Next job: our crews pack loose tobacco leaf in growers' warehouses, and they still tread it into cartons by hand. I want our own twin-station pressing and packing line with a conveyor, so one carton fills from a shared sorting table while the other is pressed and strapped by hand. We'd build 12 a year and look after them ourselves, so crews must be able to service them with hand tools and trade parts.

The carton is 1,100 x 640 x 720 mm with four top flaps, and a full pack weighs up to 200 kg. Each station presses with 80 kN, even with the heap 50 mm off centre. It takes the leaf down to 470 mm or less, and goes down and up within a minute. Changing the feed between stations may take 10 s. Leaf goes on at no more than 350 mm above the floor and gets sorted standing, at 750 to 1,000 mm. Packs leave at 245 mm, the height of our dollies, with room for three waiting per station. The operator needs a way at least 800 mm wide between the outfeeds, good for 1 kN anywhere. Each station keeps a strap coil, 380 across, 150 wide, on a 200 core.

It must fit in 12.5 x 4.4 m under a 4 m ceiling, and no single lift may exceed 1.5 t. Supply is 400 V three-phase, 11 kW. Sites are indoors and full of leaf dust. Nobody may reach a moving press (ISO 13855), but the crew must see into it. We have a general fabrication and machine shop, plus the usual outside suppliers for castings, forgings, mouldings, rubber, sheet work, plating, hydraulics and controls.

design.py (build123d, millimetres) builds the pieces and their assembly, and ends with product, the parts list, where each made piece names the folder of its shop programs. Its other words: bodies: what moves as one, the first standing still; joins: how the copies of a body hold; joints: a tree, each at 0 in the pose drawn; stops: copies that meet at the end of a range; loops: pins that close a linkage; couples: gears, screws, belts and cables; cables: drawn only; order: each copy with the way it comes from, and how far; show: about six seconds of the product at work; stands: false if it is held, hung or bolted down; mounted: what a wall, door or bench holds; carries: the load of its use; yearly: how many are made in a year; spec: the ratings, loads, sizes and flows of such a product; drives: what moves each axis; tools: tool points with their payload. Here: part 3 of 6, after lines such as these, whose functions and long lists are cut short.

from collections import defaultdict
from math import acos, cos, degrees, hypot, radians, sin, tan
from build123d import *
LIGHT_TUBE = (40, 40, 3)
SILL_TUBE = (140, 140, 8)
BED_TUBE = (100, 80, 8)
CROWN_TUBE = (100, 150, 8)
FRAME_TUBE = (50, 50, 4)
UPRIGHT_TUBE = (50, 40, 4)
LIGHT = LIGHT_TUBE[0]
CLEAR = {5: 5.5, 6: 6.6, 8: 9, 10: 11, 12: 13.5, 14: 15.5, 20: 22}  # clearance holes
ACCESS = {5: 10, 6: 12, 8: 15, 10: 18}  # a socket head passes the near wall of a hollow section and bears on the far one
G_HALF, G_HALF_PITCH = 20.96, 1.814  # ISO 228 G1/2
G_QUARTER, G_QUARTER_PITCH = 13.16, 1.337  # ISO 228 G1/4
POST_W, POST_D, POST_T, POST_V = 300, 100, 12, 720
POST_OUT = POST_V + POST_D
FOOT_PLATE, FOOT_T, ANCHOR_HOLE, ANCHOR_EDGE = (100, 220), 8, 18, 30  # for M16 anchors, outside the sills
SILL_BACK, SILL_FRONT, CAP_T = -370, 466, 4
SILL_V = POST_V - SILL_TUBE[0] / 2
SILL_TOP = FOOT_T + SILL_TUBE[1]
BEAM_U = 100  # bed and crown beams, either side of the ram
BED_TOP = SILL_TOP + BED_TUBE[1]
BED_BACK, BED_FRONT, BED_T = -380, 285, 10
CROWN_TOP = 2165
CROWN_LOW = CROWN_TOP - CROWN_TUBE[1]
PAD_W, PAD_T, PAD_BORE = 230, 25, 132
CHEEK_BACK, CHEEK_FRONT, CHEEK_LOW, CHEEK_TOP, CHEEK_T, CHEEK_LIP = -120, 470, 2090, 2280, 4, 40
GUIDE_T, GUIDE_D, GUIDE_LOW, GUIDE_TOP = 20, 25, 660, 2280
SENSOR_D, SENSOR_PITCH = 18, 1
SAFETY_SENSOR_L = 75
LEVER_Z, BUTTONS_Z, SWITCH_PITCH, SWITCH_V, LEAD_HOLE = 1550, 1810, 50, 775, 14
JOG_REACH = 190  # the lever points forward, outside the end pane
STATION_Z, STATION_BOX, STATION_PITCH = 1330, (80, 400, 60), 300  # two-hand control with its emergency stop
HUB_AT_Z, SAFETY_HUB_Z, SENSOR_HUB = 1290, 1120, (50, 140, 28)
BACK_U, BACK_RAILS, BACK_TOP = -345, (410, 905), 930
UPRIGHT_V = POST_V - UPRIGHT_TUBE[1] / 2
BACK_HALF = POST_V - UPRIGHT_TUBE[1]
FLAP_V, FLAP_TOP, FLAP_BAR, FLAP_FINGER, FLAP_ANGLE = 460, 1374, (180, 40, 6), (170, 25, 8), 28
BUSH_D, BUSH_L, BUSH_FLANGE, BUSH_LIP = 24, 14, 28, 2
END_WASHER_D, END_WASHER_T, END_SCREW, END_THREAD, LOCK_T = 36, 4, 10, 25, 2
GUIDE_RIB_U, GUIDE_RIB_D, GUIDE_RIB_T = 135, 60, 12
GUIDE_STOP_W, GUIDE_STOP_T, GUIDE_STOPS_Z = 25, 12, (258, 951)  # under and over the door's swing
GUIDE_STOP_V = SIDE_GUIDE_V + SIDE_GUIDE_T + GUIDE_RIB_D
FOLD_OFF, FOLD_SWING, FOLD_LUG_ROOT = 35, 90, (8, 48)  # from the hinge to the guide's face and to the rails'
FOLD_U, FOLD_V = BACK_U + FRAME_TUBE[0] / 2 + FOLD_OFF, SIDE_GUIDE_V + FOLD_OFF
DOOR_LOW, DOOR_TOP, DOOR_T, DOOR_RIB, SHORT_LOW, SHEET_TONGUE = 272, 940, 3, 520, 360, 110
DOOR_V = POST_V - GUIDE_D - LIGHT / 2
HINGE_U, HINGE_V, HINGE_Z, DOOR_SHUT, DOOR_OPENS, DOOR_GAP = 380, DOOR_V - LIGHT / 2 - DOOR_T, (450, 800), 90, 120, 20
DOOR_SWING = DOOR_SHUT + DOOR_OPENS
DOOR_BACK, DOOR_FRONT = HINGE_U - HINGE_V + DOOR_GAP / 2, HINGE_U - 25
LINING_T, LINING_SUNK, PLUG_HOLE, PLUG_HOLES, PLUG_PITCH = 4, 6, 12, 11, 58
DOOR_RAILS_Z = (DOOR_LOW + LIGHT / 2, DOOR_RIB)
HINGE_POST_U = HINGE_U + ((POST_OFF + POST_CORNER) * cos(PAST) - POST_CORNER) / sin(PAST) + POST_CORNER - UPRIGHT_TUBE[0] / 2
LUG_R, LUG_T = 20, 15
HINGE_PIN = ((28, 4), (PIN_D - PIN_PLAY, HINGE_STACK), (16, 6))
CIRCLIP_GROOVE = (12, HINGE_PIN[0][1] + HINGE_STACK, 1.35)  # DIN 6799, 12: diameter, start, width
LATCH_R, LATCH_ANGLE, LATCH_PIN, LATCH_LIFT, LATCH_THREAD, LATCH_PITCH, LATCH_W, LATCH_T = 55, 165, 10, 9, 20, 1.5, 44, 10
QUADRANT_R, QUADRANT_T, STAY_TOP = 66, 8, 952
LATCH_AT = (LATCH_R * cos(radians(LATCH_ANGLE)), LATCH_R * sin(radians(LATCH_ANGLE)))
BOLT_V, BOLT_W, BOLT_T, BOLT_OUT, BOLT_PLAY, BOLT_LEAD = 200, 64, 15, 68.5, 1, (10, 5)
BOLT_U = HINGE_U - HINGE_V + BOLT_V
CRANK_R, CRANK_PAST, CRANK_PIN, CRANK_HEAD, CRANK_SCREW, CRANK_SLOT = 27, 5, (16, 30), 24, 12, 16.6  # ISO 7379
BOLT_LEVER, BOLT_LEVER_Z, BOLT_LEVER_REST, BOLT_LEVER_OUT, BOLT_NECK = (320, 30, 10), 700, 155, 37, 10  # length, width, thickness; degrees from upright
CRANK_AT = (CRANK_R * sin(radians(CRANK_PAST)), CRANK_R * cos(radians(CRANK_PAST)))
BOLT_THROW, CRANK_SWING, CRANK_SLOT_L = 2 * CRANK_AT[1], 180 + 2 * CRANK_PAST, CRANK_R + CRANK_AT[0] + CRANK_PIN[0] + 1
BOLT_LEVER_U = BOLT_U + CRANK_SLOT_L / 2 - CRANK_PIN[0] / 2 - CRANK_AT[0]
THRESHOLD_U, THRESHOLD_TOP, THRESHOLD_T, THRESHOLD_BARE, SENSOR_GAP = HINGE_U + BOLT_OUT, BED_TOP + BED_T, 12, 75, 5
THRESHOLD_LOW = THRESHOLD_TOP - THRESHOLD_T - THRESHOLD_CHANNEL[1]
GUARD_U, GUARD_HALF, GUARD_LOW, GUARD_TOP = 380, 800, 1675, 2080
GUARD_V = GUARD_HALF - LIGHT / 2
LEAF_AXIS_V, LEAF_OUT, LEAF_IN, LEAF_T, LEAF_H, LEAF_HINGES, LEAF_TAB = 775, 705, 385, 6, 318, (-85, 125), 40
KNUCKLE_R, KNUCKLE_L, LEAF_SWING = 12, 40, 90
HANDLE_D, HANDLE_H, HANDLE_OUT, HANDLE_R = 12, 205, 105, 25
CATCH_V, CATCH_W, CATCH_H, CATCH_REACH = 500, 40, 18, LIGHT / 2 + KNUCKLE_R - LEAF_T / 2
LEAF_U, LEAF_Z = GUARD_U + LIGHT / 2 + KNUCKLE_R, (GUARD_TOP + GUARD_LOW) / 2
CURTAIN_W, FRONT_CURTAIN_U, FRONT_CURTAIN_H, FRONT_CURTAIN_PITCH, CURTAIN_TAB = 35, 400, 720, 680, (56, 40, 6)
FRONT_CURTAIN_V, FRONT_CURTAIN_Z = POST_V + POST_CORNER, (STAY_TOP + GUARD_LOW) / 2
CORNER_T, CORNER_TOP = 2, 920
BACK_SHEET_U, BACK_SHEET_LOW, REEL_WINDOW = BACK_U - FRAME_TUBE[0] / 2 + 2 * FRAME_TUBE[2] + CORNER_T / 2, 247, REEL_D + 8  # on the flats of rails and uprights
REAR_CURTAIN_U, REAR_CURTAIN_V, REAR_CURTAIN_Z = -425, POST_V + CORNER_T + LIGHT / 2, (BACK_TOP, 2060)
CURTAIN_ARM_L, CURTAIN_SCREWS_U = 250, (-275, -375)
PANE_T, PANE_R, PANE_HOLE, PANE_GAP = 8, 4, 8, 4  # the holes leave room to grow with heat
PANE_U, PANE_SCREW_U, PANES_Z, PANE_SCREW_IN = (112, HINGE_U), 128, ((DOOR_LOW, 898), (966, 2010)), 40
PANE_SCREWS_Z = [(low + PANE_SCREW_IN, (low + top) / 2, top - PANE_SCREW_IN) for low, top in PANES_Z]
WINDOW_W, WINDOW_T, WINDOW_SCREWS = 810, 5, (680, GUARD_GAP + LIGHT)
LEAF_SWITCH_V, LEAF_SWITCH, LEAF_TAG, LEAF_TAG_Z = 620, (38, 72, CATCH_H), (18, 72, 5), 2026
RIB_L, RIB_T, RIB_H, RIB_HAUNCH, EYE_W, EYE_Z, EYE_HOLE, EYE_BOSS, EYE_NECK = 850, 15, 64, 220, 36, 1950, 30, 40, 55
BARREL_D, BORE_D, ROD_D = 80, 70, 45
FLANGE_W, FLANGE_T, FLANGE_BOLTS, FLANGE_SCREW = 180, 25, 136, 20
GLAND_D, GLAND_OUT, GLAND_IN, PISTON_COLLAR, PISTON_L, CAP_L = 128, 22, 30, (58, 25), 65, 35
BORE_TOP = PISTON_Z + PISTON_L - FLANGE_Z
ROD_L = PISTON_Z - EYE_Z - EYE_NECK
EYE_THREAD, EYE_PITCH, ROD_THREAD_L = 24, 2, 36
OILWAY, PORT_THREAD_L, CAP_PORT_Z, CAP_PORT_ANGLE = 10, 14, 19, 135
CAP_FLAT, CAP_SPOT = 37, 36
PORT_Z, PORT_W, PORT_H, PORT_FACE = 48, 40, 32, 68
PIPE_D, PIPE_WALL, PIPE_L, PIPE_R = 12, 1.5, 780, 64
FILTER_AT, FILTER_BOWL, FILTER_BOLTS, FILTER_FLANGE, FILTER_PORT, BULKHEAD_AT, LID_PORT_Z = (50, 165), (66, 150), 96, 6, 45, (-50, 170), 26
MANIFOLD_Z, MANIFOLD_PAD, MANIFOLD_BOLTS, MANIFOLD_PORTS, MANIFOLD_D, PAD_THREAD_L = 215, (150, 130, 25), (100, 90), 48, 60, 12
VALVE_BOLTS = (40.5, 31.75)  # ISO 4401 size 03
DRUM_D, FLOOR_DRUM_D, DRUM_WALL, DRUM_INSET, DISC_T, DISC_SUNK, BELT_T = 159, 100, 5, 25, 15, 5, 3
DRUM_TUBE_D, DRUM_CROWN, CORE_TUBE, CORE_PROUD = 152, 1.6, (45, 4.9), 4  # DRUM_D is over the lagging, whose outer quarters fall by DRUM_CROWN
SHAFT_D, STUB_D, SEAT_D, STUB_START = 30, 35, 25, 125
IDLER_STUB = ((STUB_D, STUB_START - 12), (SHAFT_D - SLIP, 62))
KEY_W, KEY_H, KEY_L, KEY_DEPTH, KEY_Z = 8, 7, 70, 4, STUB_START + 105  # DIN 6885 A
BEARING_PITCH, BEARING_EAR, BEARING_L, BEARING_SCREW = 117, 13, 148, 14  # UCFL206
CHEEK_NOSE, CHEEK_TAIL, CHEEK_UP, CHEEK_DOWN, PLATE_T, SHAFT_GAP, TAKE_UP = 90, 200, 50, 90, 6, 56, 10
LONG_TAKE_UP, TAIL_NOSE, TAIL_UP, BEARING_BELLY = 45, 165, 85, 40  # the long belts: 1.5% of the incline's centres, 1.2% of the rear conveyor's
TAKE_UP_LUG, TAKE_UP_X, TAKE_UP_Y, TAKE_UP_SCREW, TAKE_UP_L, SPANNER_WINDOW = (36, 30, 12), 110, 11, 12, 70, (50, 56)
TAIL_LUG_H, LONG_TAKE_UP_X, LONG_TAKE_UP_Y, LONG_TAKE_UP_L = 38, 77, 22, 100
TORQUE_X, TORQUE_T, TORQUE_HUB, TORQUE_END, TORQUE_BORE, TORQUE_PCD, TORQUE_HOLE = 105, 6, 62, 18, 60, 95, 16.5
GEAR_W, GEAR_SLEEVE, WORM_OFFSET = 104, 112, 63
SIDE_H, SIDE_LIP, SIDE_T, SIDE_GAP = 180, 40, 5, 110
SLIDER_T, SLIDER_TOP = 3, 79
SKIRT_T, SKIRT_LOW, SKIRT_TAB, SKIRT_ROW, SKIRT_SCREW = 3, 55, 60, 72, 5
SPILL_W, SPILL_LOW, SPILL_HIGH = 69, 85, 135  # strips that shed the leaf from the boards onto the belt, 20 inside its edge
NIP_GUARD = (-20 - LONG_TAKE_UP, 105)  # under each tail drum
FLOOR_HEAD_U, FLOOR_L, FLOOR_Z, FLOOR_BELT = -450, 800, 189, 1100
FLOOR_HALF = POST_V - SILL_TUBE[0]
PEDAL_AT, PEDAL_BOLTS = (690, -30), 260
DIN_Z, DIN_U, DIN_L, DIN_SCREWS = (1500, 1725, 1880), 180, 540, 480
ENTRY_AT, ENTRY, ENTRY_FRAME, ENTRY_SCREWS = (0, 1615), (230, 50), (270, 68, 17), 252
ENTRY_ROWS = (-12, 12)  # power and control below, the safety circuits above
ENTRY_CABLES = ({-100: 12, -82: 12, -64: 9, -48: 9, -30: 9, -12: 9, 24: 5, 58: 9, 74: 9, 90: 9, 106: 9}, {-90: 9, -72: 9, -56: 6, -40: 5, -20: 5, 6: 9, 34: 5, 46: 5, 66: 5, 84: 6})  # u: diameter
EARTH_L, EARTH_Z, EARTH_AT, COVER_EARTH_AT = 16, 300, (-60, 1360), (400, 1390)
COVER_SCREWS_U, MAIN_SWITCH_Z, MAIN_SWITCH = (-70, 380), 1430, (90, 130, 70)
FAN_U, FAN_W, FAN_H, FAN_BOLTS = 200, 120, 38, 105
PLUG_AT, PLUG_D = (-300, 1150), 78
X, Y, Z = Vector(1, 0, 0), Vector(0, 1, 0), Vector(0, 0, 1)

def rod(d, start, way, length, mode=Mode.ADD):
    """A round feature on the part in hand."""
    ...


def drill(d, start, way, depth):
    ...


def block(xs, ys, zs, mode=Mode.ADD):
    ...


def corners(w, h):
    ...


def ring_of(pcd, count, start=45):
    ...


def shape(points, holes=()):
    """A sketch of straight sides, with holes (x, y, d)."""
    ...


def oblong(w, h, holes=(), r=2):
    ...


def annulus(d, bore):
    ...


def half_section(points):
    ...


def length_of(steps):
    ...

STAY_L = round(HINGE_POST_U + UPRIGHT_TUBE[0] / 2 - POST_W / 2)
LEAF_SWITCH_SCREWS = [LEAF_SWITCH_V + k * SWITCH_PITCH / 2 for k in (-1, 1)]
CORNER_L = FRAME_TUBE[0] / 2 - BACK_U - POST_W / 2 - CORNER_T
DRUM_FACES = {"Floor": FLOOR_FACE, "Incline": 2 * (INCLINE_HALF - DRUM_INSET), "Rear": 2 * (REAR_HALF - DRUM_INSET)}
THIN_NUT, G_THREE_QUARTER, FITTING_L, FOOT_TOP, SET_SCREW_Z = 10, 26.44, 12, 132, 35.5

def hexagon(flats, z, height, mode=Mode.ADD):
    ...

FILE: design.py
def make_strainer():
    """Screws in along -z; the mesh hangs along x."""
    with BuildPart() as strainer:
        rod(G_THREE_QUARTER, (0, 0, 0), -Z, FITTING_L)
        block((-18, 18), (-18, 18), (0, 62))
        rod(27, (0, 0, 44), X, 60)
        rod(64, (60, 0, 44), X, 100)
        drill(19, (0, 0, -FITTING_L), Z, 62)
        drill(19, (0, 0, 44), X, 155)
    return strainer.part


def fitting(d, flats, body_d, body_l, bore=0):
    """A screwed-in fitting: the thread below z = 0, a hexagon, and a round body."""
    with BuildPart() as part:
        rod(d, (0, 0, 0), -Z, FITTING_L if d > 15 else 9)
        hexagon(flats, 0, 12)
        rod(body_d, (0, 0, 12), Z, body_l)
        if bore:
            drill(bore, (0, 0, -FITTING_L), Z, FITTING_L + 12 + body_l)
    return part.part


def make_return_filter():
    """Its flange lies on the lid, z = 0, on its own seal; the element comes out through the cap, and the inlet looks along y."""
    with BuildPart() as part:
        extrude(oblong(FILTER_BOLTS + 18, 80, [(k * FILTER_BOLTS / 2, 0, CLEAR[6]) for k in (-1, 1)], 30), amount=FILTER_FLANGE)
        rod(74, (0, 0, 0), Z, 46)
        hexagon(24, 46, 8)
        rod(32, (0, 0, LID_PORT_Z), Y, FILTER_PORT)
        rod(FILTER_BOWL[0], (0, 0, 0), -Z, FILTER_BOWL[1])
        drill(G_HALF, (0, FILTER_PORT, LID_PORT_Z), -Y, 16)
        drill(14, (0, 0, LID_PORT_Z), Y, FILTER_PORT)
        drill(20, (0, 0, -FILTER_BOWL[1]), Z, FILTER_BOWL[1] + LID_PORT_Z + 7)
    return part.part


BULKHEAD_TAIL, BULKHEAD_OUT = 40, 36


def make_bulkhead():
    """Screws into the lid along -z; one hose hangs from its tail, the other leaves along y."""
    with BuildPart() as elbow:
        rod(G_HALF, (0, 0, 0), -Z, FITTING_L)
        rod(17, (0, 0, 0), -Z, BULKHEAD_TAIL)
        hexagon(27, 0, 10)
        block((-11, 11), (-11, 11), (10, LID_PORT_Z + 11))
        rod(17, (0, 0, LID_PORT_Z), Y, BULKHEAD_OUT)
        drill(9, (0, 0, -BULKHEAD_TAIL), Z, BULKHEAD_TAIL + LID_PORT_Z + 4)
        drill(9, (0, 0, LID_PORT_Z), Y, BULKHEAD_OUT)
    return elbow.part


def make_breather():
    with BuildPart() as part:
        rod(G_HALF, (0, 0, 0), -Z, FITTING_L)
        hexagon(27, 0, 8)
        rod(46, (0, 0, 8), Z, 14)
    return part.part


def make_sight_glass():
    with BuildPart() as glass:
        hexagon(27, 0, 8)
        rod(G_HALF, (0, 0, 0), -Z, FITTING_L)
    return glass.part


def make_gauge():
    with BuildPart() as gauge:
        add(fitting(G_QUARTER, 17, 12, 14))
        rod(63, (-14, 0, 52), X, 28)
    return gauge.part


MANIFOLD_W, MANIFOLD_H, VALVE_H = 130, 114, 48


MANIFOLD_LINES = ([((MANIFOLD_W / 2, k * 20, MANIFOLD_D / 2), X) for k in (-1, 1)]  # to the cylinder
                  + [((k * MANIFOLD_PORTS / 2, -MANIFOLD_H / 2, MANIFOLD_D / 2), -Y) for k in (-1, 1)])  # from the pump, to the filter
GAUGE_PORT, SWITCH_PORT = ((-MANIFOLD_W / 2, 0, MANIFOLD_D / 2), -X), ((0, MANIFOLD_H / 2, MANIFOLD_D / 2), Y)

def make_manifold():
    """x along the valve, y down, z away from the tank. It holds the check valve and the relief cartridge."""
    with BuildPart() as manifold:
        extrude(oblong(MANIFOLD_W, MANIFOLD_H, [(x, y, CLEAR[8]) for x, y in corners(*MANIFOLD_BOLTS)]), amount=MANIFOLD_D)
        rod(22, (-MANIFOLD_W / 2, 34, MANIFOLD_D / 2), -X, 20)
        for x, y in corners(*VALVE_BOLTS):
            drill(5, (x, y, MANIFOLD_D), -Z, 14)
        for mouth, out in MANIFOLD_LINES:
            drill(G_HALF, mouth, -out, 16)
        for mouth, out in (GAUGE_PORT, SWITCH_PORT):
            drill(G_QUARTER, mouth, -out, 12)
    return manifold.part


def make_solenoid_valve():
    with BuildPart() as valve:
        extrude(oblong(70, 46, [(x, y, CLEAR[5]) for x, y in corners(*VALVE_BOLTS)]), amount=VALVE_H)
        for k in (-1, 1):
            rod(44, (k * 35, 0, VALVE_H / 2), k * X, 68)
            rod(28, (k * 58, 0, VALVE_H / 2), Z, 55)
    return valve.part


def make_barrel():
    port = BORE_TOP + CAP_PORT_Z
    with BuildPart() as case:
        rod(BARREL_D, (0, 0, 0), Z, BORE_TOP + CAP_L)
        drill(OILWAY, (0, 0, BORE_TOP), Z, CAP_PORT_Z + OILWAY / 2)
        aside = Vector(1, 0).rotate(Axis.Z, CAP_PORT_ANGLE)
        drill(OILWAY, (0, 0, port), aside, BARREL_D)
        drill(CAP_SPOT, aside * CAP_FLAT + Z * port, aside, BARREL_D)
        drill(G_HALF, aside * CAP_FLAT + Z * port, -aside, PORT_THREAD_L)
        extrude(oblong(FLANGE_W, FLANGE_W, [(x, y, CLEAR[FLANGE_SCREW]) for x, y in corners(FLANGE_BOLTS, FLANGE_BOLTS)], 15), amount=FLANGE_T)
        rod(GLAND_D, (0, 0, 0), -Z, GLAND_OUT)
        block((-PORT_W / 2, PORT_W / 2), (0, PORT_FACE), (FLANGE_T, PORT_Z + PORT_H / 2))
        drill(BORE_D, (0, 0, GLAND_IN), Z, BORE_TOP - GLAND_IN)
        drill(ROD_D + 0.1, (0, 0, -GLAND_OUT), Z, GLAND_OUT + GLAND_IN)
        drill(OILWAY, (0, 0, PORT_Z), Y, PORT_FACE)
        drill(G_HALF, (0, PORT_FACE, PORT_Z), -Y, PORT_THREAD_L)
    return case.part


def make_piston_rod():
    """The cylinder's rod with its piston."""
    with BuildPart() as plunger:
        rod(ROD_D, (0, 0, 0), Z, ROD_L)
        rod(PISTON_COLLAR[0], (0, 0, ROD_L), Z, PISTON_COLLAR[1])
        rod(BORE_D - 0.1, (0, 0, ROD_L + PISTON_COLLAR[1]), Z, PISTON_L - PISTON_COLLAR[1])
        drill(EYE_THREAD, (0, 0, 0), Z, ROD_THREAD_L)
    return plunger.part


BRAKE_VALVE_H = 44


def make_counterbalance_valve():
    """Lies on the port, z = 0, and is held by its banjo bolt, so that it needn't turn; its hose port looks along x."""
    with BuildPart() as valve:
        block((-18, 40), (-18, 18), (0, BRAKE_VALVE_H))
        rod(20, (25, 18, BRAKE_VALVE_H / 2), Y, 16)
        drill(G_HALF + 0.1, (0, 0, 0), Z, BRAKE_VALVE_H)
        drill(G_HALF, (40, 0, BRAKE_VALVE_H / 2), -X, 16)
        drill(OILWAY, (0, 0, BRAKE_VALVE_H / 2), X, 30)
    return valve.part


def make_banjo_bolt():
    with BuildPart() as bolt:
        hexagon(27, 0, 10)
        rod(G_HALF, (0, 0, 0), -Z, BRAKE_VALVE_H + FITTING_L)
        drill(OILWAY, (0, 0, -BRAKE_VALVE_H - FITTING_L), Z, FITTING_L + BRAKE_VALVE_H / 2 + OILWAY / 2)
        drill(OILWAY, (-G_HALF, 0, -BRAKE_VALVE_H / 2), X, 2 * G_HALF)
    return bolt.part


PIPE_SOCKET = (10, 16)  # from the elbow's axis to the pipe's end, and the depth of its nut


def make_pipe_elbow():
    """Screws in along -z; the pipe leaves along x."""
    out = PIPE_R - CAP_FLAT
    with BuildPart() as elbow:
        rod(G_HALF, (0, 0, 0), -Z, FITTING_L)
        block((-12, 12), (-12, 12), (0, out + 12))
        rod(22, (0, 0, out), X, sum(PIPE_SOCKET))
        drill(PIPE_D, (PIPE_SOCKET[0], 0, out), X, PIPE_SOCKET[1])
        drill(9, (0, 0, out), X, PIPE_SOCKET[0])
        drill(9, (0, 0, -FITTING_L), Z, FITTING_L + out + 4)
    return elbow.part


def make_pipe_union():
    with BuildPart() as union:
        hexagon(22, -14, 14 + PIPE_SOCKET[1])
        rod(18, (0, 0, -14), -Z, 20)
        drill(PIPE_D, (0, 0, 0), Z, PIPE_SOCKET[1])
        drill(9, (0, 0, 0), -Z, 34)
    return union.part


def make_pipe_clip():
    with BuildPart() as clip:
        with BuildSketch():
            Circle(BARREL_D / 2 + 1.5)
            with Locations((PIPE_R - 8, 0)):
                SlotCenterToCenter(16, 20)
            Circle(BARREL_D / 2, mode=Mode.SUBTRACT)
            with Locations((PIPE_R + 10, 0)):
                SlotCenterToCenter(20, PIPE_D, mode=Mode.SUBTRACT)
        extrude(amount=20)
    return clip.part


def make_rod_eye():
    with BuildPart() as eye:
        rod(70, (-13, 0, 0), X, 26)
        rod(40, (1 / 2 - EYE_W / 2, 0, 0), X, EYE_W - 1)
        rod(EYE_W - 4, (0, 0, 0), Z, EYE_NECK)
        rod(EYE_THREAD, (0, 0, EYE_NECK), Z, ROD_THREAD_L - 4)
        drill(EYE_HOLE, (-EYE_W / 2, 0, 0), X, EYE_W)
    return eye.part


def make_leaf_hinge():
    """The half on the frame; its collar leaves the other half a quarter turn, from +x to +y."""
    with BuildPart() as hinge:
        rod(2 * KNUCKLE_R, (0, 0, -KNUCKLE_L), Z, KNUCKLE_L + 12)
        drill(18, (0, 0, 0), Z, 12)
        block((-3, KNUCKLE_R), (-3, KNUCKLE_R), (0, 12), Mode.SUBTRACT)
        rod(10, (0, 0, 0), Z, KNUCKLE_L - 5)
    return hinge.part


def make_leaf_knuckle():
    with BuildPart() as knuckle:
        rod(17, (0, 0, 0), Z, KNUCKLE_L)
        block((0, KNUCKLE_R + 4), (-3, 3), (0, KNUCKLE_L))
        drill(10.2, (0, 0, 0), Z, KNUCKLE_L - 4)
    return knuckle.part


def make_sensor():
    with BuildPart() as sensor:
        rod(SENSOR_D, (0, 0, 1 - POST_T), Z, 45)
        hexagon(24, 0, 4)
    return sensor.part


def make_safety_switch(reach):
    """A threaded barrel; its lock nut is set so that its face stands at z = -reach."""
    with BuildPart() as switch:
        rod(SENSOR_D, (0, 0, -reach), Z, SAFETY_SENSOR_L)
        hexagon(24, 0, 4)
    return switch.part


BOLT_SWITCH_REACH = round(DOOR_LOW - BOLT_THROW - SENSOR_GAP - THRESHOLD_LOW)
SLEW_SWITCH_REACH = POST_T + 3
LATCH_NOSE = STAY_TOP + LATCH_T - DOOR_TOP - 1


def make_latch_body():
    with BuildPart() as body:
        rod(LATCH_THREAD, (0, 0, 0), -Z, LATCH_NOSE - LATCH_LIFT)
        hexagon(22, 0, 8)
        rod(18, (0, 0, 8), Z, 22)
        drill(LATCH_PIN + 0.1, (0, 0, 30), -Z, 60)
        drill(14.1, (0, 0, 4), Z, 4 + LATCH_LIFT)
    return body.part


def make_latch_pin():
    with BuildPart() as pin:
        rod(LATCH_PIN, (0, 0, -LATCH_NOSE), Z, LATCH_NOSE + 31)
        rod(14, (0, 0, 4), Z, 4)
        revolve(half_section([(9, 31), (9, 42), (15.5, 47), (15.5, 51), (10, 54)]), Axis.Z)
    return pin.part


def make_crank_pin():
    """A shoulder screw, with its shoulder on z = 0."""
    d, length = CRANK_PIN
    with BuildPart() as screw:
        rod(CRANK_SCREW, (0, 0, 0), -Z, 18)
        rod(d, (0, 0, 0), Z, length)
        rod(CRANK_HEAD, (0, 0, length), Z, 11)
        hexagon(8, length + 5, 6, Mode.SUBTRACT)
    return screw.part


def make_sensor_hub():
    w, h, d = SENSOR_HUB
    with BuildPart() as hub:
        extrude(oblong(w, h, [(0, k * (h / 2 - 10), CLEAR[5]) for k in (-1, 1)], 6), amount=d)
        for y in (-36, -12, 12, 36):
            rod(14, (0, y, d), Z, 6)
    return hub.part


def switch_box(w, h, d, pitch=SWITCH_PITCH):
    """A housing on z = 0, with two tapped holes along y."""
    with BuildPart() as box:
        extrude(oblong(w, h, r=6), amount=d)
        for k in (-1, 1):
            drill(6, (0, k * pitch / 2, 0), Z, 14)
    return box.part


def make_button_box():
    with BuildPart() as box:
        add(switch_box(90, 170, 75))
        for y in (-35, 35):
            rod(28, (0, y, 75), Z, 10)
    return box.part


def make_two_hand_station():
    """Two shrouded buttons 300 apart, with the emergency stop between them."""
    top = STATION_BOX[2]
    with BuildPart() as station:
        add(switch_box(*STATION_BOX, STATION_PITCH))
        for k in (-1, 1):
            rod(60, (0, k * STATION_PITCH / 2, top), Z, 18)
            drill(54, (0, k * STATION_PITCH / 2, top), Z, 18)
            rod(40, (0, k * STATION_PITCH / 2, top), Z, 12)
        rod(22, (0, 0, top), Z, 20)
        rod(40, (0, 0, top + 20), Z, 12)
    return station.part


BOX_FOOT = 5


def wall_box(w, h, d):
    """A housing on z = 0 that is screwed on from the front, down two wells along y."""
    with BuildPart() as box:
        extrude(oblong(w, h, r=6), amount=d)
        for k in (-1, 1):
            drill(CLEAR[5], (0, k * SWITCH_PITCH / 2, 0), Z, d)
            drill(ACCESS[5], (0, k * SWITCH_PITCH / 2, BOX_FOOT), Z, d)
    return box.part


def make_jog_lever():
    with BuildPart() as lever:
        add(wall_box(56, 72, 40))
        rod(9, (0, 0, 0), Z, JOG_REACH)
        with Locations((0, 0, JOG_REACH)):
            Sphere(15)
    return lever.part


def make_stop_button():
    with BuildPart() as button:
        add(wall_box(72, 72, 56))
        rod(22, (0, 0, 56), Z, 14)
        rod(38, (0, 0, 70), Z, 12)
    return button.part


def make_earth_stud():
    with BuildPart() as stud:
        rod(24, (0, 0, 0), Z, EARTH_L - 4)
        hexagon(10, EARTH_L - 4, 4)
    return stud.part


def make_bolt_handle():
    with BuildPart() as handle:
        revolve(half_section([(3, -11), (3, 0), (BOLT_NECK / 2, 0), (BOLT_NECK / 2, 12), (8, 32), (7, 44), (3, 50)]), Axis.Z)
    return handle.part


def make_magnet_catch():
    """Hangs under z = 0; its poles look along x."""
    with BuildPart() as catch:
        block((-15, CATCH_REACH), (-CATCH_W / 2, CATCH_W / 2), (-CATCH_H, 0))
        drill(CLEAR[6], (0, 0, 0), -Z, CATCH_H)
    return catch.part


def make_front_curtain():
    return switch_box(CURTAIN_W, FRONT_CURTAIN_H, CURTAIN_W, FRONT_CURTAIN_PITCH)


REAR_CURTAIN_SCREWS = [(u, k * REAR_CURTAIN_V, 0) for u in CURTAIN_SCREWS_U for k in (-1, 1)]


def make_rear_curtain():
    """Three segments, joined to a U from post to post, with upright beams."""
    half = REAR_CURTAIN_V + CURTAIN_W / 2
    with BuildPart() as curtain:
        block((REAR_CURTAIN_U, -POST_W / 2 - 1), (-half, half), (0, CURTAIN_W))
        block((REAR_CURTAIN_U + CURTAIN_W, 0), (CURTAIN_W - half, half - CURTAIN_W), (0, CURTAIN_W), Mode.SUBTRACT)
        for spot in REAR_CURTAIN_SCREWS:
            drill(6, spot, Z, 14)
    return curtain.part


def coded_block(size, screw):
    """A coded switch or its tag, on z = 0, with two screw holes along y."""
    w, h, d = size
    with BuildPart() as part:
        extrude(oblong(w, h, [(0, k * SWITCH_PITCH / 2, CLEAR[screw]) for k in (-1, 1)]), amount=d)
    return part.part


def e_clip(d, outside, t):
    with BuildPart() as clip:
        extrude(annulus(outside, d), amount=t)
        block((0, outside), (-0.425 * d, 0.425 * d), (0, t), Mode.SUBTRACT)
    return clip.part


def make_display():
    with BuildPart() as display:
        add(switch_box(60, 220, 115))
        block((26, 30), (-88, 88), (25, 95), Mode.SUBTRACT)
    return display.part


def make_foot_switch():
    """Two hooded pedals, open toward +x."""
    with BuildPart() as pedal:
        extrude(Plane.XZ * shape([(-100, 0), (100, 0), (100, 150), (10, 150), (-100, 70)]), amount=180, both=True)
        for k in (-1, 1):
            block((10, 100), (k * 90 - 80, k * 90 + 80), (10, 142), Mode.SUBTRACT)
            block((10, 85), (k * 90 - 40, k * 90 + 40), (10, 45))
            drill(6, (0, k * PEDAL_BOLTS / 2, 0), Z, 14)
    return pedal.part


RAIL_RISE = 7.5  # EN 60715 top-hat rail, 35 x 7.5


def make_din_rail():
    with BuildPart() as rail:
        half = [(13.5, 0), (13.5, RAIL_RISE - 1), (17.5, RAIL_RISE - 1), (17.5, RAIL_RISE), (12.5, RAIL_RISE), (12.5, 1)]
        extrude(Plane.YZ * shape(half + [(-y, z) for y, z in half[::-1]]), amount=DIN_L / 2, both=True)
        for k in (-1, 1):
            drill(CLEAR[5], (k * DIN_SCREWS / 2, 0, 0), Z, 1)
    return rail.part


def din_unit(w, h, d):
    """A control unit whose foot grips the rail's lips."""
    with BuildPart() as unit:
        block((-w / 2, w / 2), (-h / 2, h / 2), (3, d - 20))
        block((-w / 2, w / 2), (-h / 4, h / 4), (d - 20, d))
        block((-w / 2, w / 2), (-15, 15), (0, RAIL_RISE), Mode.SUBTRACT)
        block((-w / 2, w / 2), (-17.5, 17.5), (RAIL_RISE - 1, RAIL_RISE), Mode.SUBTRACT)
    return unit.part


def make_main_switch():
    with BuildPart() as switch:
        add(switch_box(*MAIN_SWITCH))
        rod(60, (0, 0, MAIN_SWITCH[2]), Z, 16)
        block((-28, 28), (-6, 6), (MAIN_SWITCH[2] + 16, MAIN_SWITCH[2] + 34))
    return switch.part


def make_mains_plug():
    """IEC 60309, 32 A; its cable leaves at z = 0."""
    with BuildPart() as plug:
        revolve(half_section([(14, 0), (20, 30), (PLUG_D / 2, 70), (PLUG_D / 2, 130), (31.5, 130), (31.5, 176)]), Axis.Z)
        drill(57, (0, 0, 176), -Z, 44)
        for x, y in ring_of(30, 5, 90):
            rod(6, (x, y, 132), Z, 40)
    return plug.part


def make_fan():
    with BuildPart() as fan:
        extrude(oblong(FAN_W, FAN_W, [(0, 0, FAN_W - 8), *((x, y, 5) for x, y in corners(FAN_BOLTS, FAN_BOLTS))], 6), amount=FAN_H)
        rod(50, (0, 0, 4), Z, FAN_H - 4)
        block((3 - FAN_W / 2, FAN_W / 2 - 3), (-3, 3), (FAN_H - 4, FAN_H))
        for k in range(7):
            with Locations(Rot(0, 0, k * 360 / 7) * Pos(37, 0, 18) * Rot(35, 0, 0)):
                Box(32, 28, 1.5)
    return fan.part


def make_cable_entry():
    """A split frame with a grommet that grips each cable."""
    holes = [(u, -rise, d + 0.2) for rise, row in zip(ENTRY_ROWS, ENTRY_CABLES) for u, d in row.items()] + [(k * ENTRY_SCREWS / 2, 0, 5) for k in (-1, 1)]
    with BuildPart() as frame:
        extrude(oblong(*ENTRY_FRAME[:2], holes, 6), amount=ENTRY_FRAME[2])
    return frame.part

# ---------------------------------------------------------------- where each copy stands, what holds it, and when it goes in
PLACES, BODIES = defaultdict(list), defaultdict(list, frame=[])
JOINS, JOINTS, STOPS, LOOPS, COUPLES, DRIVES, TOOLS, GROUPS, MOUNTED, CARRIES = [], [], [], [], [], [], [], [], [], []


def at(point, x=X, z=Z):
    return Plane(Vector(point), x_dir=x, z_dir=z).location


def flat(point, x=X, y=Y):
    """The place of a flat piece whose sketch lies along x and y."""
    return at(point, x, Vector(x).cross(Vector(y)))


def facing(point, z):
    """The place of a round piece or a screw whose axis is z."""
    return at(point, Y if abs(Vector(z).normalized().X) > 0.9 else X - Vector(z).normalized() * Vector(z).normalized().X, z)


def heading(angle):
    return Vector(cos(radians(angle)), sin(radians(angle)), 0)


def listed(vector):
    return [round(v, 4) for v in vector]


class Unit:
    """A sub-assembly that is built aside: its frame, the body that it moves with, and its steps."""

    def __init__(self, name, frame=Pos(), body="frame", steps=None):
        self.name, self.frame, self.body, self.steps = name, frame, body, [] if steps is None else steps

    def seen_from(self, frame, body=None):
        """The same sub-assembly, worked on in another frame."""
        return Unit(self.name, self.frame * frame, body or self.body, self.steps)

    def part(self, name, frame=Pos(), body=None):
        return Unit(f"{self.name} {name}", self.frame * frame, body or self.body)

    def point(self, point):
        return listed((self.frame * Pos(Vector(point))).position)

    def way(self, way):
        return listed((self.frame * Pos(Vector(way))).position - self.frame.position)

    def copy(self, piece, place, body=None):
        PLACES[piece].append(self.frame * place)
        name = f"{piece}-{len(PLACES[piece])}"
        BODIES[body or self.body].append(name)
        return name

    def step(self, names, way=None, **how):
        """way: the move from its place outward, or a list of such moves."""
        if isinstance(way, list):
            how["path"] = [self.way(move) for move in way]
        elif way is not None:
            how.update({"from": self.way(way.normalized()), "travel": round(way.length)})
        self.steps.append({"put": list(names), **how})

    def put(self, piece, place, way=None, body=None, **joins):
        """One copy; weld=, press= and the like name the copies that it is joined to."""
        name = self.copy(piece, place, body)
        self.step([name], way)
        for kind, others in joins.items():
            JOINS.extend([name, other, kind] for other in ([others] if isinstance(others, str) else others))
        return name

    def put_all(self, piece, places, way=None, body=None):
        names = [self.copy(piece, place, body) for place in places]
        self.step(names, way)
        return names

    def screws(self, piece, points, z, travel=80, body=None):
        return self.put_all(piece, [facing(point, z) for point in points], z * travel, body)

    def pair(self, fixed, moving, place, way, body):
        """The two parts of one bought unit."""
        names = self.copy(fixed, place), self.copy(moving, place, body)
        self.step(names, way)
        return names

    def fit(self, unit, way=None):
        GROUPS.append({"group": unit.name, "steps": unit.steps})
        self.step([f"@{unit.name}"], way)

    def joint(self, name, kind, point, axis, **more):
        JOINTS.append({"name": name, "type": kind, "on": self.body, "moves": name, "at": self.point(point), "axis": self.way(axis), **more})
        return name


SIDES = (-1, 1)


def stand(unit, x, y, top):
    """A levelling foot with its lock nut, screwed into a thread that begins at height top."""
    foot = unit.part(f"foot {len(PLACES['Levelling foot']) + 1}")
    MOUNTED.append(foot.put("Levelling foot", Pos(x, y, 0)))
    foot.put("Lock nut M20", Pos(x, y, top - THIN_NUT), Z * 130)
    unit.fit(foot, -Z * 140)


def foot_nut(unit, x, y, z, onto):
    unit.put("Weld nut M20", facing((x, y, z), -Z), -Z * 50, weld=onto)


def shaft_end(unit, point, out, way, body=None):
    """The washer and the locked bolt on a shaft's tapped end."""
    for piece, rise in (("End washer", END_WASHER_T / 2), ("Lock washer", END_WASHER_T), ("Bolt M10x25", END_WASHER_T + LOCK_T)):
        unit.put(piece, facing(Vector(point) + out * rise, out), way, body)


def rivet_nut(unit, point, out, into, way=None):
    unit.put("Rivet nut M6", facing(point, -out), way or out * 30, crimp=into)


EARTHS = {}


def earth_stud(unit, name, point, out, onto):
    unit.put("Earth stud", facing(point, out), out * 30, weld=onto)
    EARTHS[name] = [(unit.body, Vector(unit.point(Vector(point) + out * rise))) for rise in (EARTH_L, EARTH_L + 25)]


def bearing_plates(unit, piece, x, half, onto, way=None):
    """A drum's two plates, welded onto the copies of each side; the head drum is at x = 0."""
    return {k: unit.put(piece, flat((x, k * (half - PLATE_T / 2), 0), X if x else -X, Z), way or k * Y * 100, weld=onto[k]) for k in SIDES}


def take_up_lugs(unit, piece, x, half, plates):
    for k in SIDES:
        unit.put(piece, flat((x, k * half, 0), Z, k * Y), k * Y * 100, weld=plates[k])


def long_tail(unit, length, half, sides, guard):
    """The tail plates of a long belt, with their lugs and the nip guard."""
    plates = bearing_plates(unit, "Tail plate", -length, half, sides)
    take_up_lugs(unit, "Tail lug", LONG_TAKE_UP_X - length, half, plates)
    unit.put(guard, Pos(sum(NIP_GUARD) / 2 - length, 0, -CHEEK_DOWN - SKIRT_T / 2), -Z * 30, weld=list(plates.values()))
    return plates


def torque_pin(unit, half, plates):
    unit.put("Torque pin", facing((-TORQUE_X, -half, 0), -Y), Z * 100, weld=plates[-1])


def drum(unit, name, x, half, kind, way, driven=False, ears=X):
    """A drum in its two bearings, whose bolts lie along ears; gives the copy that the belt lies on."""
    body, face = unit.joint(name, "hinge", (x, 0, 0), Y), DRUM_FACES[kind] / 2
    bolts = lambda v: [Vector(x, v, 0) + ears * j * BEARING_PITCH / 2 for j in SIDES]
    for k in SIDES:
        unit.screws("Bolt M14x35", bolts(k * (half - PLATE_T)), -k * Y, 60)
    roll = Unit(name, unit.frame * Pos(x, 0, 0), body)
    core = roll.put(f"{kind} drum core", facing((0, DISC_SUNK - CORE_PROUD - face, 0), Y))
    webs = [roll.put("Floor drum disc" if kind == "Floor" else "Drum disc", facing((0, k * (face - DISC_SUNK - DISC_T / 2), 0), Y), k * Y * 60, weld=core) for k in SIDES]
    mantle = roll.put(f"{kind} drum", facing((0, -face, 0), Y), Y * (2 * face + 20), weld=webs)
    for k in SIDES:
        roll.put("Drive stub" if driven and k < 0 else "Idler stub", at((0, k * (half - STUB_START), 0), Z, k * Y), k * Y * 120, weld=core)
    if kind != "Floor":
        mantle = roll.put(f"{kind} lagging", facing((0, -face, 0), Y), Y * (2 * face + 100), glue=mantle)
    unit.fit(roll, way)
    for k in SIDES:
        out = [k * Y * 51, (X if x == 0 else -X) * 10 + Z * 100] if kind == "Floor" and not (driven and k < 0) else k * Y * 180
        unit.step([unit.copy("Bearing housing", at((x, k * half, 0), ears, k * Y)), unit.copy("Bearing ring", at((x, k * half, 0), Z, k * Y), body)], out)
        unit.screws("Set screw M6x6", [(x, k * (half + SET_SCREW_Z), SHAFT_D / 2 + 6)], Z, 30, body)
        unit.put_all("Nut M14", [facing(spot, k * Y) for spot in bolts(k * (half + BEARING_EAR))], [k * Y * 25, Z * 150, -X * 400] if kind == "Floor" and x else k * Y * 40)
    return mantle


def tail_drum(unit, name, length, half, kind, way):
    """An idler whose bearings are pushed along their slots by two screws with jam nuts."""
    short = kind == "Floor"
    mantle = drum(unit, name, -length, half, kind, way, ears=X if short else Z)
    tip, lug, out, screw = (BEARING_L / 2, TAKE_UP_X, TAKE_UP_Y, TAKE_UP_L) if short else (BEARING_BELLY, LONG_TAKE_UP_X, LONG_TAKE_UP_Y, LONG_TAKE_UP_L)
    for k in SIDES:
        push = unit.part(f"{name} take-up {k}")
        push.put(f"Bolt M12x{screw}", at((tip + screw - length, k * (half + out), 0), Z, X))
        push.put("Nut M12", at((lug + TAKE_UP_LUG[2] / 2 - length, k * (half + out), 0), Z, X), -X * screw)
        unit.fit(push, X * (lug + TAKE_UP_LUG[2] / 2 - tip + 1))
    return mantle


def head_drum(unit, name, half, kind, way, motor_way, worm_way, torque, speed, arm_side=-1):
    """A driven drum; its shaft-mounted gearmotor leans on a torque arm."""
    mantle = drum(unit, name, 0, half, kind, way, driven=True)
    out, seat, gear = -Y, half - STUB_START + length_of(IDLER_STUB), f"{kind} gearmotor"
    unit.put("Key", at(out * (half - STUB_START + KEY_Z) + Z * (SEAT_D / 2 - KEY_DEPTH), Z, out), Z * 40, name)
    drive, middle = unit.part(f"{name} drive"), out * (seat + GEAR_SLEEVE / 2)
    case, sleeve = drive.copy(gear, flat(middle, motor_way, worm_way)), drive.copy(f"{gear} sleeve", at(middle, Z, out), name)
    drive.step([case, sleeve])
    face = out * arm_side
    drive.put("Torque arm", flat(middle + face * (GEAR_W + TORQUE_T) / 2, -X, Z), face * 40)
    drive.screws("Bolt M8x20", [middle + face * (GEAR_W / 2 + TORQUE_T) + Vector(x, 0, z) for x, z in ring_of(TORQUE_PCD, 4)], face)
    unit.fit(drive, out * 250)
    shaft_end(unit, out * (seat + GEAR_SLEEVE), out, out * 40, name)
    DRIVES.append({"joint": name, "by": [case, sleeve], "rated": torque, "peak": 1.5 * torque, "speed": speed})
    return mantle


def lay_belt(unit, piece, drive, head, idlers, outside=None):
    """idlers: each joint that the belt turns, with the copy that it lies on; outside: the one that runs on its carrying face."""
    loop = unit.copy(piece, Pos())
    unit.step([loop], in_place="wound")  # laid round the drums and closed there by the pin of its lacing
    COUPLES.extend({"follows": name, "drive": drive, "between": [head, wheel], "belt": loop, **({"crossed": True} if name == outside else {})} for name, wheel in idlers.items())


def conveyor_frame(unit, length, half, side_piece, tie_piece, bed_piece, ties):
    """Two channels, cross ties and the slider bed, welded."""
    web = half - PLATE_T
    channel = lambda k: at((0, k * web, 0), X, -k * Y)
    sides = {-1: unit.put(side_piece, channel(-1), -Y * 100 if unit.steps else None)}
    spots = [-SIDE_GAP - 130 - k * (length - 2 * SIDE_GAP - 260) / (ties - 1) for k in range(ties)]
    cross = [unit.put(tie_piece, at((x, SIDE_T - web, SLIDER_TOP - SLIDER_T - LIGHT / 2), Y), Y * 100, weld=sides[-1]) for x in spots]
    sides[1] = unit.put(side_piece, channel(1), Y * 100, weld=cross)
    unit.put(bed_piece, Pos(-length / 2, 0, SLIDER_TOP - SLIDER_T / 2), Z * 100, weld=cross)
    return sides


def spill(unit, piece, web, k, board):
    slope = Vector(0, k * SPILL_W, SPILL_HIGH - SPILL_LOW).normalized()
    up = X.cross(slope) * k
    unit.put(piece, flat(Vector(0, k * (web - SPILL_W), SPILL_LOW) + up * SKIRT_T / 2, X, slope), Z * 100, weld=board)


def boards(unit, piece, strip, web, tabs):
    for k in SIDES:
        side = unit.part(f"{piece.lower()} {k}")
        spill(side, strip, web, k, side.put(piece, flat((0, k * (web + SKIRT_T / 2), 0), X, Z)))
        unit.fit(side, Z * 300)
        unit.screws("Bolt M5x8", [(x, k * (web + SKIRT_T), z) for x in tabs for z in (0, SKIRT_ROW)], k * Y, 30)


def stop_button(unit, point, along):
    """An emergency stop on a face that looks toward +y, with its two screws in a row along."""
    unit.put("Stop button", at(point, along.cross(Y), Y), Y * 60)
    unit.screws("Screw M5x12", [Vector(point) + along * j * SWITCH_PITCH / 2 + Y * BOX_FOOT for j in SIDES], Y, 100)


def curtain_tab(press, k, z, out, onto):
    press.put("Curtain tab", flat((FRONT_CURTAIN_U, k * (FRONT_CURTAIN_V + CURTAIN_TAB[2] / 2), z), X, out), X * 100, weld=onto)

def portal(press, station):
    """The press's weldment."""
    sills, posts = {}, {}
    beams = press.put_all("Bed beam", [at((j * BEAM_U, -POST_V, SILL_TOP + BED_TUBE[1] / 2), Y) for j in SIDES])
    for k in SIDES:
        sills[k] = press.put("Sill", Pos(SILL_BACK, k * SILL_V, SILL_TOP - SILL_TUBE[1] / 2), -Z * 100, weld=beams)
        for j, u in ((-1, SILL_BACK), (1, SILL_FRONT)):
            press.put("Sill cap", flat((u + j * CAP_T / 2, k * SILL_V, SILL_TOP - SILL_TUBE[1] / 2), Y, Z), j * X * 50, weld=sills[k])
            spot = (u - j * (FOOT_PLATE[0] / 2 + 10), k * (FLOOR_HALF + FOOT_PLATE[1] / 2), FOOT_T / 2)
            MOUNTED.append(press.put("Foot plate", flat(spot, X, k * Y), -Z * 50, weld=sills[k]))
        posts[k] = press.put("Post", at((0, k * POST_V, SILL_TOP), k * X), k * Y * 150, weld=beams)
    floor = press.seen_from(FLOOR_FRAME)
    bearing_plates(floor, "Bearing plate", 0, FLOOR_HALF, {k: sills[-k] for k in SIDES}, Z * 200)
    plates = bearing_plates(floor, "Floor plate", -FLOOR_L, FLOOR_HALF, {k: sills[-k] for k in SIDES}, Z * 200)
    take_up_lugs(floor, "Take-up lug", TAKE_UP_X - FLOOR_L, FLOOR_HALF, plates)
    threshold = press.put("Threshold", Pos(THRESHOLD_U, 0, THRESHOLD_TOP - THRESHOLD_T / 2), Z * 100, weld=list(plates.values()))
    press.put("Threshold beam", flat((THRESHOLD_U, 0, THRESHOLD_LOW), X, Z), X * 100, weld=threshold)
    bed = press.put("Bed plate", Pos((BED_FRONT + BED_BACK) / 2, 0, BED_TOP + BED_T / 2), Z * 100, weld=beams)
    CARRIES.append({"on": [bed], "newtons": 2000})
    for k in SIDES:
        station["guide bar", k] = press.put("Guide bar", Pos(0, k * (POST_V - GUIDE_D / 2), GUIDE_LOW), -k * Y * 100, weld=posts[k])
    crowns = [press.put("Crown beam", at((j * BEAM_U, -POST_V, CROWN_TOP - CROWN_TUBE[1] / 2), Y), Z * 200, weld=list(posts.values())) for j in SIDES]
    press.put("Crown pad", Pos(0, 0, CROWN_TOP + PAD_T / 2), Z * 100, weld=crowns)
    uprights = {}
    for k in SIDES:
        for j, crown in zip(SIDES, crowns):
            press.put("Crown gusset", flat((j * BEAM_U, k * POST_V, CROWN_LOW), -k * Y, -Z), j * X * 150, weld=[posts[k], crown])
        spot = ((CHEEK_FRONT + CHEEK_BACK) / 2, k * (POST_OUT + CHEEK_T), (CHEEK_TOP + CHEEK_LOW) / 2 - CHEEK_T)
        press.put("Top cheek", flat(spot, k * X, Z), k * Y * 100, weld=posts[k])
        uprights[k] = press.put("Upright", at((BACK_U, k * UPRIGHT_V, SILL_TOP), Z, Y), -X * 100, weld=sills[k])
        press.put("Upright cap", Pos(BACK_U, k * UPRIGHT_V, BACK_TOP + CAP_T / 2), Z * 50, weld=uprights[k])
        hinge_post = press.put("Upright", at((HINGE_POST_U, k * UPRIGHT_V, SILL_TOP), Z, Y), X * 100, weld=sills[k])
        press.put("Upright cap", Pos(HINGE_POST_U, k * UPRIGHT_V, BACK_TOP + CAP_T / 2), Z * 50, weld=hinge_post)
        station["hinge post", k] = hinge_post
        end = Vector(POST_W / 2 + STAY_L, k * (POST_V + UPRIGHT_TUBE[1] / 2), STAY_TOP - UPRIGHT_TUBE[0] / 2)
        stay = press.put("Stay", at(end, -X, Y), k * Y * 100, weld=[posts[k], hinge_post])
        press.put("Upright cap", flat(end + X * CAP_T / 2, Z, Y), X * 50, weld=stay)
        curtain_tab(press, k, STAY_TOP, Z, stay)
        press.put("Latch plate", flat((HINGE_U + LATCH_AT[0], k * (HINGE_V + LATCH_AT[1]), STAY_TOP + LATCH_T / 2), X, k * Y), Z * 100, weld=stay)
        for z in HINGE_Z:
            press.put("Post lug", flat((HINGE_U, k * HINGE_V, z - LUG_T / 2), X, k * Y), -k * Y * 150, weld=hinge_post)
    press.put("Short torque pin", facing((FLOOR_HEAD_U + TORQUE_X, POST_V, FLOOR_Z), Y), Y * 50, weld=uprights[1])
    rails = [press.put("Back rail", at((BACK_U, -BACK_HALF, z), Y), -X * 100, weld=list(uprights.values())) for z in BACK_RAILS]
    press.put("Low back sheet", flat((BACK_SHEET_U, 0, 0), Y, Z), -X * 100, weld=[rails[0], *uprights.values()])
    press.put("Back sheet", flat((BACK_SHEET_U, 0, 0), Y, Z), -X * 100, weld=[*rails, *uprights.values()])
    for k in SIDES:
        flap = press.put("Flap post", at((BACK_U, k * FLAP_V, BACK_RAILS[1] + FRAME_TUBE[1] / 2), Z, X), Z * 100, weld=rails[1])
        press.put("Flap bar", flat((BACK_U, k * FLAP_V, FLAP_TOP + FLAP_BAR[2] / 2), Y, X), Z * 100, weld=flap)
        down = Vector(0, -k * sin(radians(FLAP_ANGLE)), -cos(radians(FLAP_ANGLE)))
        press.put("Flap finger", at(Vector(BACK_U + (LIGHT + FLAP_FINGER[2]) / 2, k * FLAP_V, FLAP_TOP - 30) + down * (FLAP_FINGER[0] / 2 - 15), down, X), X * 100, weld=flap)
    for k in SIDES:
        for rail, z in zip(rails, BACK_RAILS):
            press.put("Rail lug", flat((FOLD_U, k * FOLD_V, z), k * Y, -X), X * 100, weld=rail)
        for j in SIDES:
            station["guide stops", k, j] = [press.put("Side guide stop", flat((j * GUIDE_RIB_U, k * GUIDE_STOP_V, z), X, k * Y), [-k * Y * 200, X * 900], weld=posts[k]) for z in GUIDE_STOPS_Z]
        spot = (-(POST_W + CORNER_L) / 2, k * (POST_V + CORNER_T), (DOOR_LOW + CORNER_TOP) / 2)
        corner = press.put("Corner sheet", at(spot, -X, -k * Y), -X * 300, weld=[uprights[k], *rails])
        beside = flat((0, k * (POST_V + CORNER_T / 2), 0), X, Z)
        press.put("Rear sill sheet", beside, k * Y * 100, weld=[sills[k], posts[k]])
        press.put("Front sill sheet", beside, k * Y * 100, weld=[sills[k], posts[k], station["hinge post", k]])
        for out, z, tied in zip((Z, -Z), REAR_CURTAIN_Z, ([corner], [])):
            root = Vector(-POST_W / 2, k * REAR_CURTAIN_V, z) - out * LIGHT / 2
            arm = press.put("Curtain arm", at(root, -X, out), k * Y * 100, weld=[posts[k], *tied])
            press.put("Tube cap", flat(root - X * (CURTAIN_ARM_L + CAP_T / 2), Y, Z), -X * 50, weld=arm)
    heights = (GUARD_LOW + LIGHT / 2, GUARD_TOP - LIGHT / 2)
    arms = [[press.put("Guard arm", Pos(POST_W / 2, k * GUARD_V, z), X * 100, weld=posts[k]) for k in SIDES] for z in heights]
    bars = [press.put(piece, at((GUARD_U, -GUARD_HALF, z), Y), X * 100, weld=pair) for piece, z, pair in zip(("Guard rail", "Guard top rail"), heights, arms)]
    for k in SIDES:
        station["stile", k] = press.put("Guard stile", at((GUARD_U, k * GUARD_V, GUARD_LOW + LIGHT), Z, X), X * 100, weld=bars)
        curtain_tab(press, k, GUARD_LOW, -Z, bars[0])
        for bar, z in zip(bars, heights):
            press.put("Tube cap", flat((GUARD_U, k * (GUARD_HALF + CAP_T / 2), z), X, Z), X * 60, weld=bar)
    station.update(posts=posts, crowns=crowns, back_rails=rails, guard_rail=bars[0], top_rail=bars[1])


def guard_leaves(press, station):
    u, middle = LEAF_U, LEAF_Z
    for k, hand in ((-1, "left"), (1, "right")):
        body = press.joint(f"{press.name} {hand} leaf", "hinge", (u, k * LEAF_AXIS_V, middle), k * Z, range=[0, LEAF_SWING], lifts_off=True)
        knuckles = []
        for z in LEAF_HINGES:
            spot = (u, k * LEAF_AXIS_V, middle + z - KNUCKLE_L / 2)
            fixed, moving = press.copy("Leaf hinge", at(spot, -Y if k > 0 else X)), press.copy("Leaf knuckle", at(spot, -k * Y), body)
            press.step([fixed, moving], X * 100)
            JOINS.append([fixed, station["stile", k], "weld"])
            knuckles.append(moving)
        STOPS.extend({"joint": body, "at": angle, "between": [moving, fixed]} for angle in (0, LEAF_SWING))
        leaf = press.put("Guard leaf", flat((u, k * LEAF_AXIS_V, middle), -k * Y, Z), X * 100, body, weld=knuckles)
        if k < 0:
            press.put("Handle", Pos(u + LEAF_T / 2, -LEAF_IN - 20, middle - HANDLE_H / 2), X * 100, body, weld=leaf)


def leaf_catches(press, station):
    for k in SIDES:
        spot, way = Vector(GUARD_U, k * CATCH_V, GUARD_TOP - LIGHT), [-Z * 60, X * 300]
        rivet_nut(press, spot, -Z, station["top_rail"], way)
        press.put("Magnet catch", Pos(spot), way)
        press.put("Screw M6x25", facing(spot - Z * CATCH_H, -Z), way)


def leaf_switches(press, station):
    """A coded tag on each leaf's back, and the switch that reads it under the top rail."""
    back, under, out = LEAF_U - LEAF_T / 2, GUARD_TOP - LIGHT, [-X * 80, -Z * 450, X * 300]
    for k, hand in ((-1, "left"), (1, "right")):
        leaf = f"{press.name} {hand} leaf"
        press.put("Leaf tag", at((back, k * LEAF_SWITCH_V, LEAF_TAG_Z), Z, -X), out, leaf)
        press.put_all("Screw M5x10", [facing((back - LEAF_TAG[2], k * v, LEAF_TAG_Z), -X) for v in LEAF_SWITCH_SCREWS], out, leaf)
        for v in LEAF_SWITCH_SCREWS:
            rivet_nut(press, (GUARD_U, k * v, under), -Z, station["top_rail"], [-Z * 60, *out])
        press.put("Leaf switch", facing((GUARD_U, k * LEAF_SWITCH_V, under), -Z), [-Z * 60, *out])
        press.put_all("Screw M6x25", [facing((GUARD_U, k * v, under - LEAF_SWITCH[2]), -Z) for v in LEAF_SWITCH_SCREWS], [-Z * 60, *out])


def panes(press, station):
    for k in SIDES:
        place = flat((0, k * (POST_V - PANE_T / 2), 0), X, Z)
        ways = [-k * Y * 20, -X * 40, -k * Y * 110, X * 900], [-k * Y * 130, -X * 50, -Z * 350, X * 900]
        for piece, way, heights in zip(("Lower pane", "Upper pane"), ways, PANE_SCREWS_Z):
            press.put(piece, place, way)
            press.put_all("Pane screw", [facing((PANE_SCREW_U, k * (POST_V - PANE_T), z), -k * Y) for z in heights], [-k * Y * 130, *way[-2:]])
    face, spots = GUARD_U + LIGHT / 2, corners(*WINDOW_SCREWS)
    for v, z in spots:
        rivet_nut(press, (face, v, LEAF_Z + z), X, station["top_rail" if z > 0 else "guard_rail"])
    press.put("Window pane", flat((face + WINDOW_T / 2, 0, LEAF_Z), Y, Z), [X * 2, -Z * 450, X * 300])
    press.screws("Pane screw", [(face + WINDOW_T, v, LEAF_Z + z) for v, z in spots], X)


def sensor_hub(press, k, z):
    press.put("Sensor hub", at((0, k * (POST_V + POST_T), z), X, k * Y), k * Y * 150)
    press.screws("Screw M5x35", [(0, k * (POST_V + POST_T + SENSOR_HUB[2]), z + j * (SENSOR_HUB[1] / 2 - 10)) for j in SIDES], k * Y, 120)


def light_curtains(press):
    for k, role, z, out in zip(SIDES, ("sender", "receiver"), REAR_CURTAIN_Z, (Z, -Z)):
        press.put(f"Front light curtain {role}", at((FRONT_CURTAIN_U, k * FRONT_CURTAIN_V, FRONT_CURTAIN_Z), X, -k * Y), X * 100)
        press.screws("Screw M6x16", [(FRONT_CURTAIN_U, k * (FRONT_CURTAIN_V + CURTAIN_TAB[2]), FRONT_CURTAIN_Z + j * FRONT_CURTAIN_PITCH / 2) for j in SIDES], k * Y)
        arms = press.seen_from(at((0, 0, z), X, out))
        arms.put(f"Rear light curtain {role}", Pos(), [Z * 30, -X * 600])
        arms.put_all("Screw M6x12", [facing(Vector(spot) - Z * LIGHT_TUBE[2], -Z) for spot in REAR_CURTAIN_SCREWS], [-Z * 80, -X * 600])
    sensor_hub(press, 1, SAFETY_HUB_Z)


def door_bolt(door, k):
    """The drop bolt and its lever on a parked door's sheet."""
    out, length = -k * Y, BOLT_LEVER[0]
    on_door = lambda u, z, rise: Vector(u, k * HINGE_V, z) + out * rise
    pivot, handle = on_door(BOLT_LEVER_U, BOLT_LEVER_Z, BOLT_LEVER_OUT + BOLT_LEVER[2] / 2), Z.rotate(Axis.Y, BOLT_LEVER_REST)
    lever, bolt, face = f"{door.name} lever", f"{door.name} bolt", pivot + out * BOLT_LEVER[2] / 2
    door.put("Bolt lever", flat(pivot, handle, handle.rotate(Axis.Y, -90)), out * 40, lever)
    crank = Vector(CRANK_AT[0], 0, CRANK_AT[1])
    door.put("Hinge clip", at(face + out * 0.5, crank.normalized(), out), -crank.normalized() * 40)
    door.put("Bolt handle", facing(face + handle * length, out), out * 40, lever)
    bar = door.put("Door bolt", flat(on_door(BOLT_U, DOOR_LOW, BOLT_OUT), Z, X), Z * 300, bolt)
    pin = door.put("Crank pin", facing(face + crank, out), out * 60, lever)
    STOPS.extend({"joint": lever, "at": end, "between": [pin, bar]} for end in (0, CRANK_SWING))
    LOOPS.append({"between": [bolt, lever], "type": "slot", "at": door.point(on_door(BOLT_LEVER_U, BOLT_LEVER_Z, BOLT_OUT) + crank), "axis": door.way(Y), "along": door.way(X)})
    return pivot, on_door(BOLT_U, DOOR_LOW, BOLT_OUT)


def door_shut(press, hand):
    return {f"{press.name} {hand} latch": LATCH_LIFT, f"{press.name} {hand} door": DOOR_SHUT}


def hinge_pin(press, u, v, z, way, clip_way):
    """z: the top of the fixed lug."""
    crown = z + BUSH_LIP + LUG_T + HINGE_PIN[0][1]
    press.put("Hinge pin", facing((u, v, crown), -Z), way)
    press.put("Hinge clip", at((u, v, crown - CIRCLIP_GROOVE[1]), -clip_way, -Z), clip_way * 40)


def doors(press, station, outer):
    for k, hand in ((-1, "left"), (1, "right")):
        name, v, top = f"{press.name} {hand} door", k * DOOR_V, DOOR_TOP - LIGHT / 2
        door, ribs = Unit(name, press.frame, name), DOOR_RAILS_Z
        first = door.put("Door stile", at((DOOR_BACK + LIGHT / 2, v, DOOR_LOW), Z, X))
        rails = [door.put("Door rail", Pos(DOOR_BACK + LIGHT, v, z), X * 100, weld=first) for z in ribs]
        stile = door.put("Door stile", at((DOOR_FRONT - LIGHT / 2, v, DOOR_LOW), Z, X), X * 100, weld=rails)
        head = door.put("Door top rail", Pos(DOOR_BACK, v, top), Z * 100, weld=[first, stile])
        door.put("Tube cap", flat((DOOR_FRONT - CAP_T / 2, v, top), Y, Z), X * 50, weld=head)
        sheet = door.put("Short door sheet" if k == outer else "Door sheet", flat((0, k * (HINGE_V + DOOR_T / 2), 0), X, Z), -k * Y * 100, weld=[first, stile, *rails, head])
        lined = k * (DOOR_V + LIGHT / 2 - LINING_SUNK)
        lower, upper = (door.put(piece, flat((0, lined - k * LINING_T / 2, 0), X, Z), k * Y * 50, weld=[first, stile, *edges]) for piece, edges in (("Lower lining", rails), ("Upper lining", (rails[1], head))))
        door.put("Lever stud", facing((BOLT_LEVER_U, lined, BOLT_LEVER_Z), -k * Y), -k * Y * 100, weld=[sheet, upper])
        for z in ribs:
            door.put("Bolt guide", flat((BOLT_U, k * HINGE_V, z), X, -k * Y), -k * Y * 50, weld=sheet)
        door.put("Quadrant", flat((HINGE_U, k * HINGE_V, DOOR_TOP + QUADRANT_T / 2), X, k * Y), Z * 50, weld=head)
        lugs = [door.put("Door lug", flat((HINGE_U, k * HINGE_V, z + BUSH_LIP + LUG_T / 2), X, k * Y), X * 100, weld=stile) for z in HINGE_Z]
        for z, lug in zip(HINGE_Z, lugs):
            door.put("Bush", Pos(HINGE_U, k * HINGE_V, z), -Z * 60, press=lug)
        pivot, nose = door_bolt(door, k)
        press.fit(door, [-k * Y * 400, X * 900])
        for z in HINGE_Z:
            hinge_pin(press, HINGE_U, k * HINGE_V, z, Z * 60, -k * Y)
        seat = Vector(HINGE_U + LATCH_AT[0], k * (HINGE_V + LATCH_AT[1]), STAY_TOP + LATCH_T)
        latch = press.joint(f"{press.name} {hand} latch", "slide", seat, Z, range=[0, LATCH_LIFT], holds_by="hand")
        body, pin = press.pair("Latch body", "Latch pin", Pos(seat), Z * 60, latch)
        STOPS.extend({"joint": latch, "at": end, "between": [pin, body]} for end in (0, LATCH_LIFT))
        press.joint(name, "hinge", (HINGE_U, k * HINGE_V, HINGE_Z[0]), k * Z, range=[0, DOOR_SWING], after={latch: LATCH_LIFT, f"{press.name} {hand} guide": FOLD_SWING})
        STOPS.append({"joint": name, "at": 0, "between": [head, station["guide bar", k]]})
        STOPS.append({"joint": name, "at": DOOR_SWING, "between": [sheet, station["hinge post", k]]})
        door.joint(f"{name} lever", "hinge", pivot, -Y, range=[0, CRANK_SWING], after=door_shut(press, hand), holds_by="hand")
        door.joint(f"{name} bolt", "slide", nose, -Z)
